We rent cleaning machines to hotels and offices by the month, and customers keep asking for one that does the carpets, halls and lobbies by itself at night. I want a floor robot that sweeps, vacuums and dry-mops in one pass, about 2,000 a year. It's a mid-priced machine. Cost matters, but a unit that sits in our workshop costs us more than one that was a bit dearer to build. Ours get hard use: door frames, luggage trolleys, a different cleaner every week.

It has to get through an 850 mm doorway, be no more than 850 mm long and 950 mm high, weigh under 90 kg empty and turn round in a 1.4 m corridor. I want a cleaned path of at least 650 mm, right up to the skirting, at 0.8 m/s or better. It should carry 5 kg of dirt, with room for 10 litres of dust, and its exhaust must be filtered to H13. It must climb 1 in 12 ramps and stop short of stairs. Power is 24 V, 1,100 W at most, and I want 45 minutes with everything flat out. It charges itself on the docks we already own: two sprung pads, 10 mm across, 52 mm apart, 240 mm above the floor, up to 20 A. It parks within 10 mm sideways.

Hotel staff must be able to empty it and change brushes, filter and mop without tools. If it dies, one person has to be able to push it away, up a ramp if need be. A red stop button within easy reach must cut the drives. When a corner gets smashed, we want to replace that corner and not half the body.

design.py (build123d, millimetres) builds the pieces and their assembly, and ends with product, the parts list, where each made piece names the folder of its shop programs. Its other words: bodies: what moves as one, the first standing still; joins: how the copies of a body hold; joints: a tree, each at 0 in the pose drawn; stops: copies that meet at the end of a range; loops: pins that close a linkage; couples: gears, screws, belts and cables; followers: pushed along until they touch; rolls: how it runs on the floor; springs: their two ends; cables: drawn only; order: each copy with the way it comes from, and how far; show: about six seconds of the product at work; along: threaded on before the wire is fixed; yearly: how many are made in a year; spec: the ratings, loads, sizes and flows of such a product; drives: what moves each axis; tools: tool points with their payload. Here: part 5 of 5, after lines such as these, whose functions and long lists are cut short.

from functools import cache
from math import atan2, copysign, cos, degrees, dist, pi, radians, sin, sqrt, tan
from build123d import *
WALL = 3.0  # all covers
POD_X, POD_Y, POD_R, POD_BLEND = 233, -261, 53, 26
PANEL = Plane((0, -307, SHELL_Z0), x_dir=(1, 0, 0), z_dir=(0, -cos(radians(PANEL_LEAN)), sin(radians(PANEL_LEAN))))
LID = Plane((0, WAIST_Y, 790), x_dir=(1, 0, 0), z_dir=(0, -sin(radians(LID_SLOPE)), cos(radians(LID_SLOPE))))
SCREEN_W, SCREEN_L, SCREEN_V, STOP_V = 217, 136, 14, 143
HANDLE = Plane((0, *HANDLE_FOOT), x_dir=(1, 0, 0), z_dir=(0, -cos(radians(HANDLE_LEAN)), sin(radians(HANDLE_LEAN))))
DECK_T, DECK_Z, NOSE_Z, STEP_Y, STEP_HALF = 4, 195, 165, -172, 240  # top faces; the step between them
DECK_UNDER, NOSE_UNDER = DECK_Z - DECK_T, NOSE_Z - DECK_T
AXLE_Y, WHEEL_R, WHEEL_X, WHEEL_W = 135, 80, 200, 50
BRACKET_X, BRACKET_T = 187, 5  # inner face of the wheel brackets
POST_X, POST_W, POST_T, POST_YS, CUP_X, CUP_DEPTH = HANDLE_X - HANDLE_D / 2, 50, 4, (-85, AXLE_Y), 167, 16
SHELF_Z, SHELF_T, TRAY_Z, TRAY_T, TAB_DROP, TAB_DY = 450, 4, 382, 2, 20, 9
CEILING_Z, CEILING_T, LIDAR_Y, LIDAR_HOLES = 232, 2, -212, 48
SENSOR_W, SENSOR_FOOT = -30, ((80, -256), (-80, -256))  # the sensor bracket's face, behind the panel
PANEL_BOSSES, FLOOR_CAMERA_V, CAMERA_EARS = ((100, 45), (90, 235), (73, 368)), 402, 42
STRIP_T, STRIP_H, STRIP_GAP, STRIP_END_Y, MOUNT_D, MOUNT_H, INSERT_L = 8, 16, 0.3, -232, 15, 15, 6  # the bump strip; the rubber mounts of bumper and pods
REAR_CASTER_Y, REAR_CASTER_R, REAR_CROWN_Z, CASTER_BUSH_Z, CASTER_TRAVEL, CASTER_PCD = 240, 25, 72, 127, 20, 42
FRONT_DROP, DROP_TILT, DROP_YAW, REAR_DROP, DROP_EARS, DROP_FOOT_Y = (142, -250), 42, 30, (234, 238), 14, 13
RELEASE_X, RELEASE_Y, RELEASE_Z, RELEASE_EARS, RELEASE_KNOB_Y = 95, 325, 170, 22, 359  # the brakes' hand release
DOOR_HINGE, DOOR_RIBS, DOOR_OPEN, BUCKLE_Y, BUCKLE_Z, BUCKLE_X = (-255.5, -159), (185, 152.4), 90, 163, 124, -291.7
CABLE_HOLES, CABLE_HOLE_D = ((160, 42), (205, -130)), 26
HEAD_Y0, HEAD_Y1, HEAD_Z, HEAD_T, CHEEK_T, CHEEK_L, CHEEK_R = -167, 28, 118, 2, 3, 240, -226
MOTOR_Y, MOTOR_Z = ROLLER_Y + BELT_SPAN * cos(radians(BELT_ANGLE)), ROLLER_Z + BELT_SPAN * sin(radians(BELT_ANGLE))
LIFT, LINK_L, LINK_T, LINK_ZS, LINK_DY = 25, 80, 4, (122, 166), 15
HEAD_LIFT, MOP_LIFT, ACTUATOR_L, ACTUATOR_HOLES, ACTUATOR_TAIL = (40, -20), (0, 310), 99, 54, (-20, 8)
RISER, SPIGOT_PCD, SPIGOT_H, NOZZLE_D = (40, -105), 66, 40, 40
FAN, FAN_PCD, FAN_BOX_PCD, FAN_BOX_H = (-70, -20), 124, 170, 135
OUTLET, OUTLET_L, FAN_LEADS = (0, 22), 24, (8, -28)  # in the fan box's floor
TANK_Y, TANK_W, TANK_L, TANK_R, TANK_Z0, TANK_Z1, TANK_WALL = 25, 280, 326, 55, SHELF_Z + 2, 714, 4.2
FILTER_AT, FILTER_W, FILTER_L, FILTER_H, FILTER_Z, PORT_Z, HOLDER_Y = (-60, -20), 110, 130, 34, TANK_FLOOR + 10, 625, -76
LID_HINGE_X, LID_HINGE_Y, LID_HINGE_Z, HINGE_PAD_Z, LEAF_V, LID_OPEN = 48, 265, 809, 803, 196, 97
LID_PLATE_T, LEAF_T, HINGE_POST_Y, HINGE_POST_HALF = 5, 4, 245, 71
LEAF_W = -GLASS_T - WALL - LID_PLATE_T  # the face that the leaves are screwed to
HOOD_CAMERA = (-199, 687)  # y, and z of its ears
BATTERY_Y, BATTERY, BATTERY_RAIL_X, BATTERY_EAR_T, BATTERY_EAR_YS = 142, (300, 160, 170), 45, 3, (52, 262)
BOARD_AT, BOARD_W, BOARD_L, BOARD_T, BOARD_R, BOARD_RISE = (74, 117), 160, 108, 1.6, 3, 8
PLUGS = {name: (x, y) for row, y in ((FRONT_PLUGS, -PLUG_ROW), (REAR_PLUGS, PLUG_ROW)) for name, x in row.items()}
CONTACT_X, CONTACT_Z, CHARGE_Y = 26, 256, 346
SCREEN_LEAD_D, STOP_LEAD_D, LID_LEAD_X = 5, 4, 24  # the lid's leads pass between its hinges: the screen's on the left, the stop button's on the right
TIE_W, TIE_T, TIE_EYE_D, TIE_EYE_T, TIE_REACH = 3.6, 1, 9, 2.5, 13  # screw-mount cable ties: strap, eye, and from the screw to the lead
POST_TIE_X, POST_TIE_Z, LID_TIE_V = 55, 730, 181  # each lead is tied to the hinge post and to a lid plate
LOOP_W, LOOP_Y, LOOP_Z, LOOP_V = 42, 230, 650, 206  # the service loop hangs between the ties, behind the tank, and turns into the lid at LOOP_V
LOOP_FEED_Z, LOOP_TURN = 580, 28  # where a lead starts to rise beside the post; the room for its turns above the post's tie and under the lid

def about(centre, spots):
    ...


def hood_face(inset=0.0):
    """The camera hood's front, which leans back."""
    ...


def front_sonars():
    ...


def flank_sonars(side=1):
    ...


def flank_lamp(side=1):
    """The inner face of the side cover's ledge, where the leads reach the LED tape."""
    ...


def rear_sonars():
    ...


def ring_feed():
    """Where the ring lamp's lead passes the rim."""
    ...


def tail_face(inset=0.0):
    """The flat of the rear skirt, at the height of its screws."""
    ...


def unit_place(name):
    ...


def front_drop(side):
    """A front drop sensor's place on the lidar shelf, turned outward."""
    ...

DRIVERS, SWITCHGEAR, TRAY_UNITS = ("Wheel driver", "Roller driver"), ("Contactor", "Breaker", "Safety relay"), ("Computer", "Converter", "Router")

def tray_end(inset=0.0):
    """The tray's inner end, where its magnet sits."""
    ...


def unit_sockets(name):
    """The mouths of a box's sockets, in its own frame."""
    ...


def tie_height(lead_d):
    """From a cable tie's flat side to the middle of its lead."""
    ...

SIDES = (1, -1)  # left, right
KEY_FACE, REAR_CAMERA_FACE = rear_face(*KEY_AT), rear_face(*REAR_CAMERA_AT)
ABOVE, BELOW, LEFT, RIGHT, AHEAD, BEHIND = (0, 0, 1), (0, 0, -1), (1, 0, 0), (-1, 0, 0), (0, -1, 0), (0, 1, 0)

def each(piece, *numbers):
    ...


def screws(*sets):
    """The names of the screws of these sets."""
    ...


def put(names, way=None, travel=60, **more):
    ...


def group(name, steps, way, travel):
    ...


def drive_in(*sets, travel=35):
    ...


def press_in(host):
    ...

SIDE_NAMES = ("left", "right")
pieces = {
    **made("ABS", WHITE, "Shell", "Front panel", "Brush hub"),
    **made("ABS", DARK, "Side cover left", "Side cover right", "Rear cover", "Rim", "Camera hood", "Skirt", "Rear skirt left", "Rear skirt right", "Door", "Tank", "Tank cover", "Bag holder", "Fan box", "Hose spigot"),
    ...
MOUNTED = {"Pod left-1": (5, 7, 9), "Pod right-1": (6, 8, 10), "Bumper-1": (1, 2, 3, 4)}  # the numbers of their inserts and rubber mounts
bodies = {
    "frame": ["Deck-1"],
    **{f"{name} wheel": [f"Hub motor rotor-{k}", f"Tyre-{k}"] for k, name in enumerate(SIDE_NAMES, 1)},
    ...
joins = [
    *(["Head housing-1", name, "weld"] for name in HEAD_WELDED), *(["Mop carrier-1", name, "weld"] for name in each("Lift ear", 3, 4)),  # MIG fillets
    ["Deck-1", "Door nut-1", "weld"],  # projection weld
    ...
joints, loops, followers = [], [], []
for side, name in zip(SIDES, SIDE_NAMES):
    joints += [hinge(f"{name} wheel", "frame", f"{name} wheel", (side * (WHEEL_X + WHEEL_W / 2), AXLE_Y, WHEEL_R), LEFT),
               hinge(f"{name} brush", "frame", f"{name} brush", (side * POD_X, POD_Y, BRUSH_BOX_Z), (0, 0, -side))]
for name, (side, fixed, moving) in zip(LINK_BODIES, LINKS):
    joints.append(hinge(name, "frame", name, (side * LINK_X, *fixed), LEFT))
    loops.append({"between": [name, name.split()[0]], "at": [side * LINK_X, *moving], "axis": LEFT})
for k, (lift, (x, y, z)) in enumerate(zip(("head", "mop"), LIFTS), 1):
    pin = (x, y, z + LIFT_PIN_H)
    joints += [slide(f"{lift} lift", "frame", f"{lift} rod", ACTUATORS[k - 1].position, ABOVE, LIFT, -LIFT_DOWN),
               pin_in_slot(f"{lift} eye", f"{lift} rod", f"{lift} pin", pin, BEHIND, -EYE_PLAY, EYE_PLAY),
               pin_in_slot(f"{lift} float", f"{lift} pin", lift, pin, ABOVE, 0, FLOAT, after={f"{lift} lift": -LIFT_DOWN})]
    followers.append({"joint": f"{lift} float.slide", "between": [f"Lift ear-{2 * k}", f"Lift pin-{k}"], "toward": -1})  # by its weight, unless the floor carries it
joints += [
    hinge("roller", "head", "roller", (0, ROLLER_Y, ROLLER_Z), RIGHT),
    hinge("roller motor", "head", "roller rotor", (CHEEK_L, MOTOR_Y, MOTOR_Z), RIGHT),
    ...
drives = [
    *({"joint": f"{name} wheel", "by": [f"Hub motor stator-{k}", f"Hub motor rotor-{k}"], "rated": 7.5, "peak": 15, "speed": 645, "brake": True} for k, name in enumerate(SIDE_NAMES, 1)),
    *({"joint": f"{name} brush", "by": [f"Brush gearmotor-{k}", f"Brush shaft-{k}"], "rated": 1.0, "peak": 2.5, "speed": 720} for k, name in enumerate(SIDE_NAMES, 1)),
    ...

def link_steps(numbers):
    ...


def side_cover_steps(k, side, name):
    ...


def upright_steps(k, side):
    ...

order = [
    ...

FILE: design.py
    put("Tail bracket-1", BELOW), *drive_in("tail bracket"), put(["Brake release-1", "Brake knob-1"], BELOW), *drive_in("brake release"),
    put(["Lift actuator-2", "Actuator rod-2"], BELOW), *drive_in("mop actuator"),
    *group("mop carrier", [put("Mop carrier-1"), put([*each("Lift ear", 3, 4), *each("Mop pin", 1, 2)], ABOVE, 30)], BELOW, 200), *link_steps((5, 6, 7, 8)),
    put("Lift pin-2", RIGHT, 40), put("Lift clip-2", AHEAD, 15),
    *(step for k, side in enumerate(SIDES, 1) for step in (put([f"Hub motor stator-{k}", f"Hub motor rotor-{k}", f"Tyre-{k}"], (side, 0, 0), 130), put(f"Axle nut-{k}", (-side, 0, 0), 30))),
    put(["Lift actuator-1", "Actuator rod-1"], ABOVE, 90), *drive_in("head actuator"), put("Lift pin-1", RIGHT, 40), put("Lift clip-1", AHEAD, 15),
    put("Caster bush-1", BELOW), *drive_in("caster bush"),
    *group("rear caster", [put(["Rear caster stem-1", "Rear caster fork-1", "Rear caster wheel-1"]), put("Caster spring-1", ABOVE, 140)], BELOW, 200), put("Caster clip-1", RIGHT, 25),
    put("Bump strip-1", ABOVE, 40),
    *(step for host, numbers in MOUNTED.items() for step in group(host.lower(), [put(host), put(each("Insert", *numbers), BELOW, 15), put(each("Rubber mount", *numbers), BELOW, 20)], ABOVE, 170)),
    *drive_in("bumper and pods"),
    *(step for k in (1, 2) for step in group(f"brush drive {k}", [
        put(f"Brush bracket-{k}"), put([f"Brush gearmotor-{k}", f"Brush shaft-{k}"], ABOVE, 40), put(screws("brush motors")[k - 1::2], BELOW, 35), put(f"Brush pin-{k}", LEFT, 25)], BELOW, 160)),
    *drive_in("brush brackets"), put(each("Drop sensor", 1, 2), BELOW), *drive_in("drop sensors"),
    put("Skirt-1", LEFT), *drive_in("skirt"), put("Door stop-1", BELOW, 20),
    put([f"{name}-1" for name in (*DRIVERS, *SWITCHGEAR, "Pipe clip")], ABOVE), *drive_in("drivers", "switchgear", "pipe clip"),
    put("Hose spigot-1", ABOVE), *drive_in("lower spigot"), *group("hose", [put("Hose-1"), put("Hose clip-1", BELOW, 30), put("Hose clip-2", ABOVE, 30)], ABOVE, 60),
    *group("tower", [
        put("Tank shelf-1"), put(each("Port gasket", 1, 2), ABOVE, 10), put("Port gasket-3", BELOW, 10), put("Hose spigot-2", BELOW), *drive_in("upper spigot"),
        put(["Fan-1", "Impeller-1"], BELOW), *drive_in("fan"),
        *group("fan box", [put("Fan box-1"), put("Silencer-1", ABOVE, 140)], BELOW, 130), *drive_in("fan box"),
        *(step for k, side in enumerate(SIDES, 1) for step in upright_steps(k, side)), *drive_in("shelf"),
        put("Hinge post-1", ABOVE), *drive_in("hinge post"), put(["Screen cable tie-1", "Stop cable tie-1"], AHEAD, 20), *drive_in("post ties"),  # drawn round the leads as the harness is laid
        *group("electronics", [put("Electronics tray-1"), put(each("Standoff", 1, 2, 3, 4), BELOW, 15), *press_in("Electronics tray-1"),
                               put([f"{name}-1" for name in TRAY_UNITS], ABOVE), *drive_in("tray units"),
                               put("Motion board-1", ABOVE), *drive_in("board")], BELOW, 260),
        *drive_in("electronics tray")], ABOVE, 280),
    *drive_in("front uprights", "rear uprights"),
    *group("face", [
        put("Sensor bracket-1"), *press_in("Sensor bracket-1"), put("Floor camera-1", PANEL.z_dir), *drive_in("floor camera"),
        *group("panel", [put("Front panel-1"), put("Scoop window-1", PANEL.z_dir, 30), *(put(f"Front sonar-{k}", plane.z_dir, 25) for k, plane in enumerate(front_sonars(), 1))], PANEL.z_dir, 60),
        *drive_in("front panel"), put(each("Gusset", 1, 2), -PANEL.z_dir), *drive_in("gussets"),
        *group("lidar", [put("Lidar shelf-1"), put(["Lidar-1", *each("Front drop sensor", 1, 2)], ABOVE), *drive_in("lidar", "front drop sensors")], BELOW, 90),
        *drive_in("sensor bracket")], AHEAD, 220),
    *drive_in("lidar shelf", "gusset feet"),
    *(step for k, (side, name) in enumerate(zip(SIDES, SIDE_NAMES), 1) for step in side_cover_steps(k, side, name)), *drive_in("side covers", travel=420),
    put("Exhaust hose-1", in_place="threaded"), put("Hose clip-3", along="Exhaust hose-1"),
    put("Shell-1", ABOVE, 620),
    *group("rim", [put("Rim-1"), *group("hood", [put("Camera hood-1"), put("Hood window-1", hood_face().z_dir, 15), put("Front camera-1", BELOW), *drive_in("front camera")], ABOVE, 50)], ABOVE, 160),
    *drive_in("rim"),
    put("Handle-1", HANDLE.y_dir, 320), *drive_in("handle"),
    *group("tank", [put("Tank-1"), *group("inlet", [put("Inlet pipe-1"), put("Bag holder-1", BEHIND)], ABOVE, 270)], ABOVE, 370), *drive_in("tank"),
    {"group": "filter", "steps": [put("Filter-1"), put("Filter seal-1", BELOW, 30)]}, put("@filter", path=[[0, 0, 25], [0, 50, 0], [0, 0, 345]]),
    put("Bag grid-1", ABOVE, 330), put("Bag-1", in_place="opened"),
    *group("tank cover", [put("Tank cover-1"), put("Tank gasket-1", BELOW, 30)], ABOVE, 130),
    *(put(f"Catch-{k}", path=[[-side * 20, 0, 0], [0, 0, 110]]) for k, side in enumerate(SIDES, 1)), put(each("Wave washer", 1, 2), ABOVE, 20), *drive_in("catches"),
    put(["Ring lamp left-1", "Ring lamp right-1"], ABOVE, 30), put(["Ring light left-1", "Ring light right-1"], ABOVE, 40), *drive_in("ring lights"),
    *group("lid", [
        put("Lid-1"), put("Lid grip-1", LID.y_dir, 30), put(each("Lid plate", 1, 2), -LID.z_dir), put("Lid glass-1", LID.z_dir, 20), put("Touchscreen-1", -LID.z_dir, 100), *drive_in("screen"),
        put(["Stop button-1", "Stop button head-1"], LID.z_dir), put("Stop contacts-1", -LID.z_dir),
        put(["Screen cable tie-2", "Stop cable tie-2"], -LID.z_dir, 20), *drive_in("lid ties"),  # drawn round the leads by hand, once the lid is on and stands open
        *(put([f"Hinge foot-{k}", f"Hinge leaf-{k}"], -LID.z_dir, 40) for k in (1, 2)), *drive_in("hinge leaves")], ABOVE, 130),
    *drive_in("hinge feet"),
    # What follows is changed from outside, with the shell on: first through the rear cover's opening, then through the door's and the rear skirt's.
    put("Battery-1", BEHIND, 330), *drive_in("battery"),
    *group("dock", [put("Charge block-1"), put(each("Charge contact", 1, 2), ABOVE), *drive_in("contacts")], BEHIND, 70), *drive_in("charge block"),
    *group("rear cover", [
        put("Rear cover-1"),
        *(step for name, face in (("Key switch", KEY_FACE), ("Rear camera", REAR_CAMERA_FACE)) for step in (put(f"{name}-1", face.z_dir, 45), put(f"{name} nut-1", -face.z_dir, 45))),
        *(put(f"Rear sonar-{k}", plane.z_dir, 25) for k, plane in enumerate(rear_sonars(), 1))], BEHIND, 200),
    *drive_in("rear cover"),
    *group("roller", [put("Roller-1"), put(["Bearing inner ring-3", "Bearing outer ring-3"], RIGHT, 20)], RIGHT, 540),
    *group("roller cover", [put("Roller cover-1"), put("Roller plug-1", LEFT, 20)], RIGHT, 60), put("Cover bolt-1", RIGHT, 20),
    *group("tray", [put("Tray-1"), put("Tray magnet-1", tray_end().z_dir, 15), put("Tray nut-1", -tray_end().z_dir, 15)], RIGHT, 550),
    {"group": "door", "steps": [put("Door-1"), put("Door arm-1", ABOVE, 20), *drive_in("door arm", travel=15),
                                put(["Buckle-1", "Buckle knob-1"], RIGHT, 30), put("Buckle nut-1", LEFT, 20), put("Buckle cam-1", LEFT, 20), *drive_in("buckle cam")]},
    put("@door", path=[[0, 0, -6], [-90, 0, 0]]), put("Door pin-1", BELOW, 80),
    {"group": "mop", "steps": [put("Mop plate-1"), put(each("Mop magnet", 1, 2, 3, 4), ABOVE, 10), put("Mop cloth-1", BELOW, 10)]}, put("@mop", path=[[0, 0, -8], [0, 180, 0]]),
    put(["Rear skirt left-1", "Rear skirt right-1"], BEHIND, 200), put(each("Skirt screw", 1, 2), tail_face().z_dir, 20),
    *(step for k in (1, 2) for step in group(f"brush {k}", [put(f"Brush hub-{k}"), put(f"Brush magnet-{k}", ABOVE, 25), put(f"Brush tufts-{k}", ABOVE, 70)], BELOW, 70)),
]


def cable(d, *corners, finish="black rubber"):
    """A cable through these corners, each rounded. A corner lies on the frame, or on the body that it names first."""
    spots = [(c[0], Vector(*c[1:])) if isinstance(c[0], str) else ("frame", Vector(*c)) for c in map(tuple, corners)]
    legs = [b[1] - a[1] for a, b in zip(spots, spots[1:])]
    ways = [leg.normalized() for leg in legs]
    through = [(*spots[0], ways[0])]
    for (body, corner), before, after in zip(spots[1:], ways, ways[1:]):
        trim = 3.3 * d * tan(radians(before.get_angle(after)) / 2)
        through += [(body, corner - before * trim, before), (body, corner + after * trim, after)]
    through.append((*spots[-1], ways[-1]))
    return {"d": d, "finish": finish, "through": [[body, [round(v, 2) for v in at], [round(v, 4) for v in way]] for body, at, way in through]}


def rise(spot, z):
    return [spot, (*spot[:2], z)]


def socket(name, k, z):
    """Up out of a box's k-th socket, to the height z."""
    return rise(tuple((unit_place(name) * unit_sockets(name)[k].location).position), z)


def port(name, k, reach):
    """Straight out of a data socket: the plug, and the start of the bend."""
    return [tuple((unit_place(name) * unit_sockets(name)[k].location * Pos(0, 0, w)).position) for w in (0, reach)]


def terminal(x, reach):
    """Out of one of the battery's sockets."""
    return [(x, BATTERY_Y + BATTERY[1] / 2 + 14 + w, DECK_Z + 140) for w in (0, reach)]


def plug(name, z):
    """Up out of a socket of the motion board, to the height z."""
    return rise((*about(BOARD_AT, [PLUGS[name]])[0], TRAY_Z - TRAY_T + BOARD_RISE + BOARD_T), z)


def lead(d, start, *corners, end, **more):
    return cable(d, *start, *corners, *end[::-1], **more)


def behind(plane, depth, reach, x=0.0):
    """Out of the back of what sits in a cover."""
    return [tuple(plane.from_local_coords((x, 0, -w))) for w in (depth, depth + reach)]


def to_nose(d, name, side, dx, dy, z, *corners):
    """From the board along a flank, and down through the deck's front grommet."""
    x, y = side * (CABLE_HOLES[1][0] + dx), CABLE_HOLES[1][1] + dy
    return cable(d, *plug(name, z), (x, 90, z), (x, y, z), (x, y, NOSE_UNDER - 8), *corners)


def to_tail(d, name, side, dx, dy, z, low, *corners):
    """From the board down through the deck's middle grommet, and back under the deck at the height `low`."""
    x, y = side * (CABLE_HOLES[0][0] + dx), CABLE_HOLES[0][1] + dy
    return cable(d, *plug(name, z), (x, 68 + 2 * dy, z), (x, y, z), (x, y, low), *corners)


def in_lid(*corners):
    return [("lid", *LID.from_local_coords(c)) for c in corners]


def over_hinge(d, side, v):
    """Up beside the hinge post, down through its tie, round the service loop, up through the rim's window, and forward through the lid's tie to v."""
    x, y, top = side * POST_TIE_X, HINGE_POST_Y - POST_T / 2 - tie_height(d), POST_TIE_Z + LOOP_TURN
    u, w = side * LID_LEAD_X, LEAF_W - TIE_EYE_T + tie_height(d)
    return [*rise((x + side * LOOP_W, LOOP_Y, LOOP_FEED_Z), top), (x, y, top), (x, y, LOOP_Z), *rise((x - side * LOOP_W, LOOP_Y, LOOP_Z), POST_TIE_Z),
            *in_lid((u, LOOP_V, w - LOOP_TURN), (u, LOOP_V, w), (u, v, w))]


RED, GREY = "#b02020 plastic", "#808488 plastic"
LANE_X = 205  # looms run outside the uprights, under the tank shelf
FLOOR_CAMERA = PANEL.offset(SENSOR_W).shift_origin(PANEL.from_local_coords((0, FLOOR_CAMERA_V - 6, SENSOR_W)))
NOSE_LANE = NOSE_UNDER - 8
FAN_LEAD, FAN_SIGNAL = ((FAN[0] + FAN_LEADS[0] + dx, FAN[1] + FAN_LEADS[1], SHELF_Z - SHELF_T - 108) for dx in (-1.6, 2.6))
BRAKE_X, BRAKE_Y = BRACKET_X + BRACKET_T + 3.5, 278  # the brakes' cables pass between the mop's ears and the tyres

# The leads end in keyed plugs and are tied to the uprights; plugs and ties are left off but for the four ties at the lid's hinge
# Rails. Each power lead but the two from the dock contacts is a flat twin cable, plus and minus.
#   24 V battery, 60 A: pack -> breaker (2 x 10 mm2). The key switch turns the pack on and off at its protection board, which reports charge, current and dock voltage on CAN.
#   Charging, 20 A: dock contacts -> the pack's charge port (6 mm2 each), which it switches on only when it sees the dock.
#   24 V steady, 8 A: breaker -> converter -> motion board (2 x 1.5 mm2), fuse F1: logic, lamps, safety relay and the contactor's coil.
#   24 V drives, 55 A: breaker -> contactor -> wheel driver (2 x 6 mm2), roller driver (2 x 2.5), fan (2 x 4), the board's bridges (2 x 1.5, fuse F2).
#   12 V, 8 A: converter -> computer and router; the computer feeds lidar (Ethernet), screen and the three cameras (USB, 5 V).
#   5 V, 1 A and 3.3 V, 0.3 A: regulators on the motion board -> sonars, drop sensors, potentiometers, controller.
# Drives and inputs.
#   Hub motors, their encoders and holding brakes: wheel driver, one hybrid cable each through the hollow axle.
#     The knob in the rear skirt frees both brakes by Bowden cables, without power; its switch tells the board, which then keeps the drives off.
#   Roller motor and its Hall sensors: roller driver. Both drivers hang on the board's CAN bus.
#   Fan: its own driver; the board sets its power and reads its speed, which rises when the bag is full or the hose is blocked, and stops it.
#   Side brushes and lift actuators (limit switches inside, potentiometers to the board): four DRV8871 bridges on the board, 2 A each.
#   Sonars: four one-wire chains; four drop sensors and the bump strip: inputs of the board. Lamps: one MOSFET output, a chain on each side.
#   Stop button: its two contacts are the safety relay's two channels, 30 mA each. The relay opens the contactor, watches its mirror contact,
#     and by a second output takes the enable from the wheel driver and, along the bus cable, from the roller driver.
cables = [
    lead(8.5, terminal(110, 39), end=socket("Breaker", 0, DECK_Z + 140), finish=RED),
    lead(3, behind(KEY_FACE, 34, 16), end=terminal(65, 16)),
    lead(3, plug("battery", 418), (72, 265, 418), end=terminal(72, 29), finish=GREY),
    *(lead(5, rise((x, CHARGE_Y - 19, CONTACT_Z + 4.75), 282), end=terminal(at, 45), finish=RED) for x, at in ((-CONTACT_X, 82), (CONTACT_X, 92))),
    lead(8.5, socket("Breaker", 4, 330), (LANE_X, 185, 330), (LANE_X, 11.5, 330), end=socket("Contactor", 5, 330), finish=RED),
    lead(5, socket("Breaker", 2, 436), end=socket("Converter", 0, 436), finish=RED),
    lead(8, socket("Contactor", 0, 300), end=socket("Wheel driver", 7, 300), finish=RED),
    lead(6, socket("Contactor", 4, 295), end=socket("Roller driver", 2, 295), finish=RED),
    lead(5, socket("Contactor", 1, 280), end=rise(FAN_LEAD, 280), finish=RED),
    lead(5, socket("Contactor", 3, 410), (149, 55, 410), (149, 140, 410), end=plug("bridges", 410), finish=RED),
    lead(4, socket("Safety relay", 0, 300), (-LANE_X, 185, 300), (-LANE_X, 56, 300), (48, 56, 300), end=socket("Contactor", 2, 300)),
    lead(4, socket("Safety relay", 1, 310), (8 - LANE_X, 190, 310), (8 - LANE_X, -126, 310), end=socket("Wheel driver", 1, 310), finish=GREY),
    lead(4, plug("safety", 424), end=socket("Safety relay", 3, 424)),
    lead(5, socket("Converter", 1, 432), end=plug("supply", 432), finish=RED),
    lead(4, socket("Converter", 5, 432), (-150, 200, 432), (-150, 293, 432), end=port("Computer", 7, 48)),
    lead(4, socket("Converter", 2, 438), (140, 290, 438), end=port("Router", 0, 51)),
    lead(4, port("Router", 1, 62), end=port("Computer", 1, 58), finish=GREY),
    lead(4, port("Computer", 0, 48), (11, 293, 430), end=plug("computer", 430), finish=GREY),
    lead(4, plug("drive bus", 408), (12, 40, 408), (12, 40, 270), end=socket("Wheel driver", 4, 270), finish=GREY),
    lead(4, socket("Wheel driver", 3, 246), (-60, -148, 246), (80, -148, 246), end=socket("Roller driver", 0, 246), finish=GREY),
    lead(3, plug("fan", 412), (5, 50, 412), (5, 50, 290), end=rise(FAN_SIGNAL, 290), finish=GREY),
    *(cable(6, *socket("Wheel driver", k, z), *via, (side * CABLE_HOLES[0][0], CABLE_HOLES[0][1], z), (side * CABLE_HOLES[0][0], CABLE_HOLES[0][1], WHEEL_R),
            (side * 135, AXLE_Y, WHEEL_R), (side * (BRACKET_X + BRACKET_T + 10), AXLE_Y, WHEEL_R)) for side, k, z, via in ((1, 5, 258, [(-15, 48, 258)]), (-1, 0, 280, []))),
    *(cable(5, (RELEASE_X + 7 * side, RELEASE_Y - 25, RELEASE_Z), (RELEASE_X + 7 * side, BRAKE_Y, RELEASE_Z), (side * BRAKE_X, BRAKE_Y, RELEASE_Z), (side * BRAKE_X, BRAKE_Y, WHEEL_R),
            (side * BRAKE_X, AXLE_Y + 14, WHEEL_R)) for side in SIDES),
    to_tail(3, "brake", 1, -3.5, 6, 404, 163, (150, RELEASE_Y - 12, 163), (RELEASE_X + 15, RELEASE_Y - 12, 163)),
    lead(6, socket("Roller driver", 1, 275), end=[("head", CHEEK_L - 96, MOTOR_Y, MOTOR_Z + 32), (CHEEK_L - 96, MOTOR_Y, 275)]),
    lead(4, plug("head lift", 408), end=rise((HEAD_LIFT[0], HEAD_LIFT[1] - 20, DECK_Z + ACTUATOR_L), 408)),
    to_tail(4, "mop lift", 1, 2, 6, 441, 178, (158, 268, 181), (50, 281, 181), (50, MOP_LIFT[1], 181), (17, MOP_LIFT[1], 181)),
    *(c for side, name in zip(SIDES, SIDE_NAMES) for c in (
        to_nose(4, f"{name} brush", side, -2, -3, 431, (side * POD_X, -195, NOSE_LANE), (side * POD_X, -212, 138), (side * POD_X, POD_Y + 26, 138)),
        lead(3, plug(f"{name} drop", 421), (side * 215, 84, 421), (side * 215, -165, 421), (side * 125, -205, 320), end=[(front_drop(side) * Pos(0, y, 14)).position for y in (20, 42)]),
        to_tail(3, f"{name} rear drop", side, 6.5, -2.5, 426, 170, (side * 170, 264, 178), (side * REAR_DROP[0], 270, 178), (side * REAR_DROP[0], REAR_DROP[1] + 8, 178)))),
    to_nose(3, "bump", 1, 4, 2, 436, (240, -186, NOSE_LANE + 3), (240, POD_Y, NOSE_LANE + 4), (POD_X + POD_R - WALL - STRIP_T - STRIP_GAP, POD_Y, NOSE_LANE + 4)),
    lead(3, plug("front sonars", 416), (100, -150, 416), end=behind(front_sonars()[3], 14, 45, 3), finish=GREY),
    *(lead(3, behind(b, 14, 12, -1.5), end=behind(a, 14, 12, 1.5), finish=GREY) for a, b in zip(front_sonars(), front_sonars()[1:])),
    lead(3, plug("rear sonars", 418), (125, 265, 418), end=behind(rear_sonars()[0], 14, 28, -3), finish=GREY),
    lead(3, behind(rear_sonars()[0], 14, 13, 3), end=behind(rear_sonars()[1], 14, 13), finish=GREY),
    *(c for side, name in zip(SIDES, SIDE_NAMES) for front, rear in [flank_sonars(side)] for c in (
        lead(3, plug(f"{name} sonars", 416), (side * 230, 78, 416), (side * 230, -95, 416), end=behind(rear, 14, 30, 3 * side), finish=GREY),
        lead(3, behind(rear, 14, 13, -1.5 * side), end=behind(front, 14, 13, -1.5 * side), finish=GREY),
        lead(3, plug(f"{name} lamps", 443), (side * 160, 215, 443), (side * 215, 185, 443), (side * 225, 60, 443), end=behind(flank_lamp(side), -WALL, 29, 1.4 * side)),
        lead(3, behind(flank_lamp(side), -WALL, 44, -1.4 * side), (side * 215, 185, 480), end=rise((side * ring_feed()[0], *ring_feed()[1:]), 520)))),
    lead(5, port("Computer", 6, 58), (9 - LANE_X, 280, 392), (9 - LANE_X, -150, 392), (-40, -150, 392), (0, -152, 300), (0, -152, CEILING_Z + 32),
         end=[(0, LIDAR_Y + 35, CEILING_Z + 32)], finish=GREY),
    lead(4, port("Computer", 5, 67), (-160, 305, 409), (-LANE_X - 7, 265, 409), (-LANE_X - 7, -155, 409), (-100, -185, 430), (-100, -175, 580), end=behind(FLOOR_CAMERA, 0, 40)),
    lead(4, port("Computer", 4, 76), (-160, 312, 403), (-LANE_X - 16, 258, 404), (-LANE_X - 16, -150, 400), (-112, -197, 420), (-112, -165, 610),
         end=rise((-24, HOOD_CAMERA[0] + 3, HOOD_CAMERA[1] - 11), 640)),
    lead(4, port("Computer", 2, 52), end=behind(REAR_CAMERA_FACE, 34, 25)),
    cable(SCREEN_LEAD_D, *port("Computer", 3, 52), (-63, 297, 480), (-63, 200, 490), *over_hinge(SCREEN_LEAD_D, 1, 120),
          *in_lid((LID_LEAD_X, 105, -21), (LID_LEAD_X, SCREEN_V + 45, -21))),
    cable(STOP_LEAD_D, *socket("Safety relay", 4, 480), *over_hinge(STOP_LEAD_D, -1, LID_TIE_V - 8), *in_lid((-14, STOP_V + 14, -13.5)), finish=RED),
]
product = {
    "name": "Autonomous vacuum sweeper",
    "yearly": 2000,
    "pieces": pieces,
    "bodies": bodies,
    "joins": joins,
    "joints": joints,
    "loops": loops,
    "followers": followers,
    "drives": drives,
    "couples": [{"follows": "roller motor", "drive": "roller", "between": ["Motor pulley-1", "Roller pulley-1"], "belt": "Belt-1"}],
    "springs": [{"copy": "Caster spring-1", "from": ["rear stem", [0, REAR_CASTER_Y, REAR_CROWN_Z]], "to": ["frame", [0, REAR_CASTER_Y, CASTER_BUSH_Z]]}],
    "stops": [{"joint": "lid", "at": LID_OPEN, "between": ["Hinge leaf-1", "Hinge foot-1"]}, {"joint": "tray", "at": 0, "between": ["Tray magnet-1", "Drive cheek-1"]},
              {"joint": "rear spring", "at": 0, "between": ["Caster clip-1", "Deck-1"]}, {"joint": "rear spring", "at": CASTER_TRAVEL, "between": ["Rear caster stem-1", "Caster bush-1"]},
              {"joint": "door", "at": 0, "between": ["Door-1", "Door stop-1"]}, {"joint": "door", "at": DOOR_OPEN, "between": ["Door arm-1", "Arm pin-1"]}],
    "rolls": {"along": AHEAD, "wheels": [["left wheel", "Tyre-1"], ["right wheel", "Tyre-2"], ["front caster", "Front caster wheel-1"], ["rear caster", "Rear caster wheel-1"]]},
    "tools": [{"on": "Tank-1", "at": [0, TANK_Y, (TANK_Z0 + TANK_Z1) / 2], "payload_kg": 5}],
    "cables": cables,
    "order": order,
    "show": [
        {"light": True, "seconds": 0.5},
        {"move": {"roll": 500, "left brush": 1080, "right brush": 1080, "roller": 2160, "fan": 3600}, "seconds": 2.5, "steady": True},
        {"move": {"head lift": LIFT, "mop lift": LIFT}, "seconds": 0.8},
        {"move": {"lid": LID_OPEN, "buckle": 90}, "seconds": 1},
        {"move": {"door": DOOR_OPEN}, "seconds": 0.8},
        {"move": {"tray": 300}, "seconds": 0.8},
    ],
    "spec": {"grams": 80000, "size": [740, 770, 843], "volts": 24, "watts": 1100,
             "flows": [{"of": "air", "in": [*RISER, HEAD_Z], "out": [RISER[0], HOLDER_Y + 10, PORT_Z], "bore": 32}]},
}
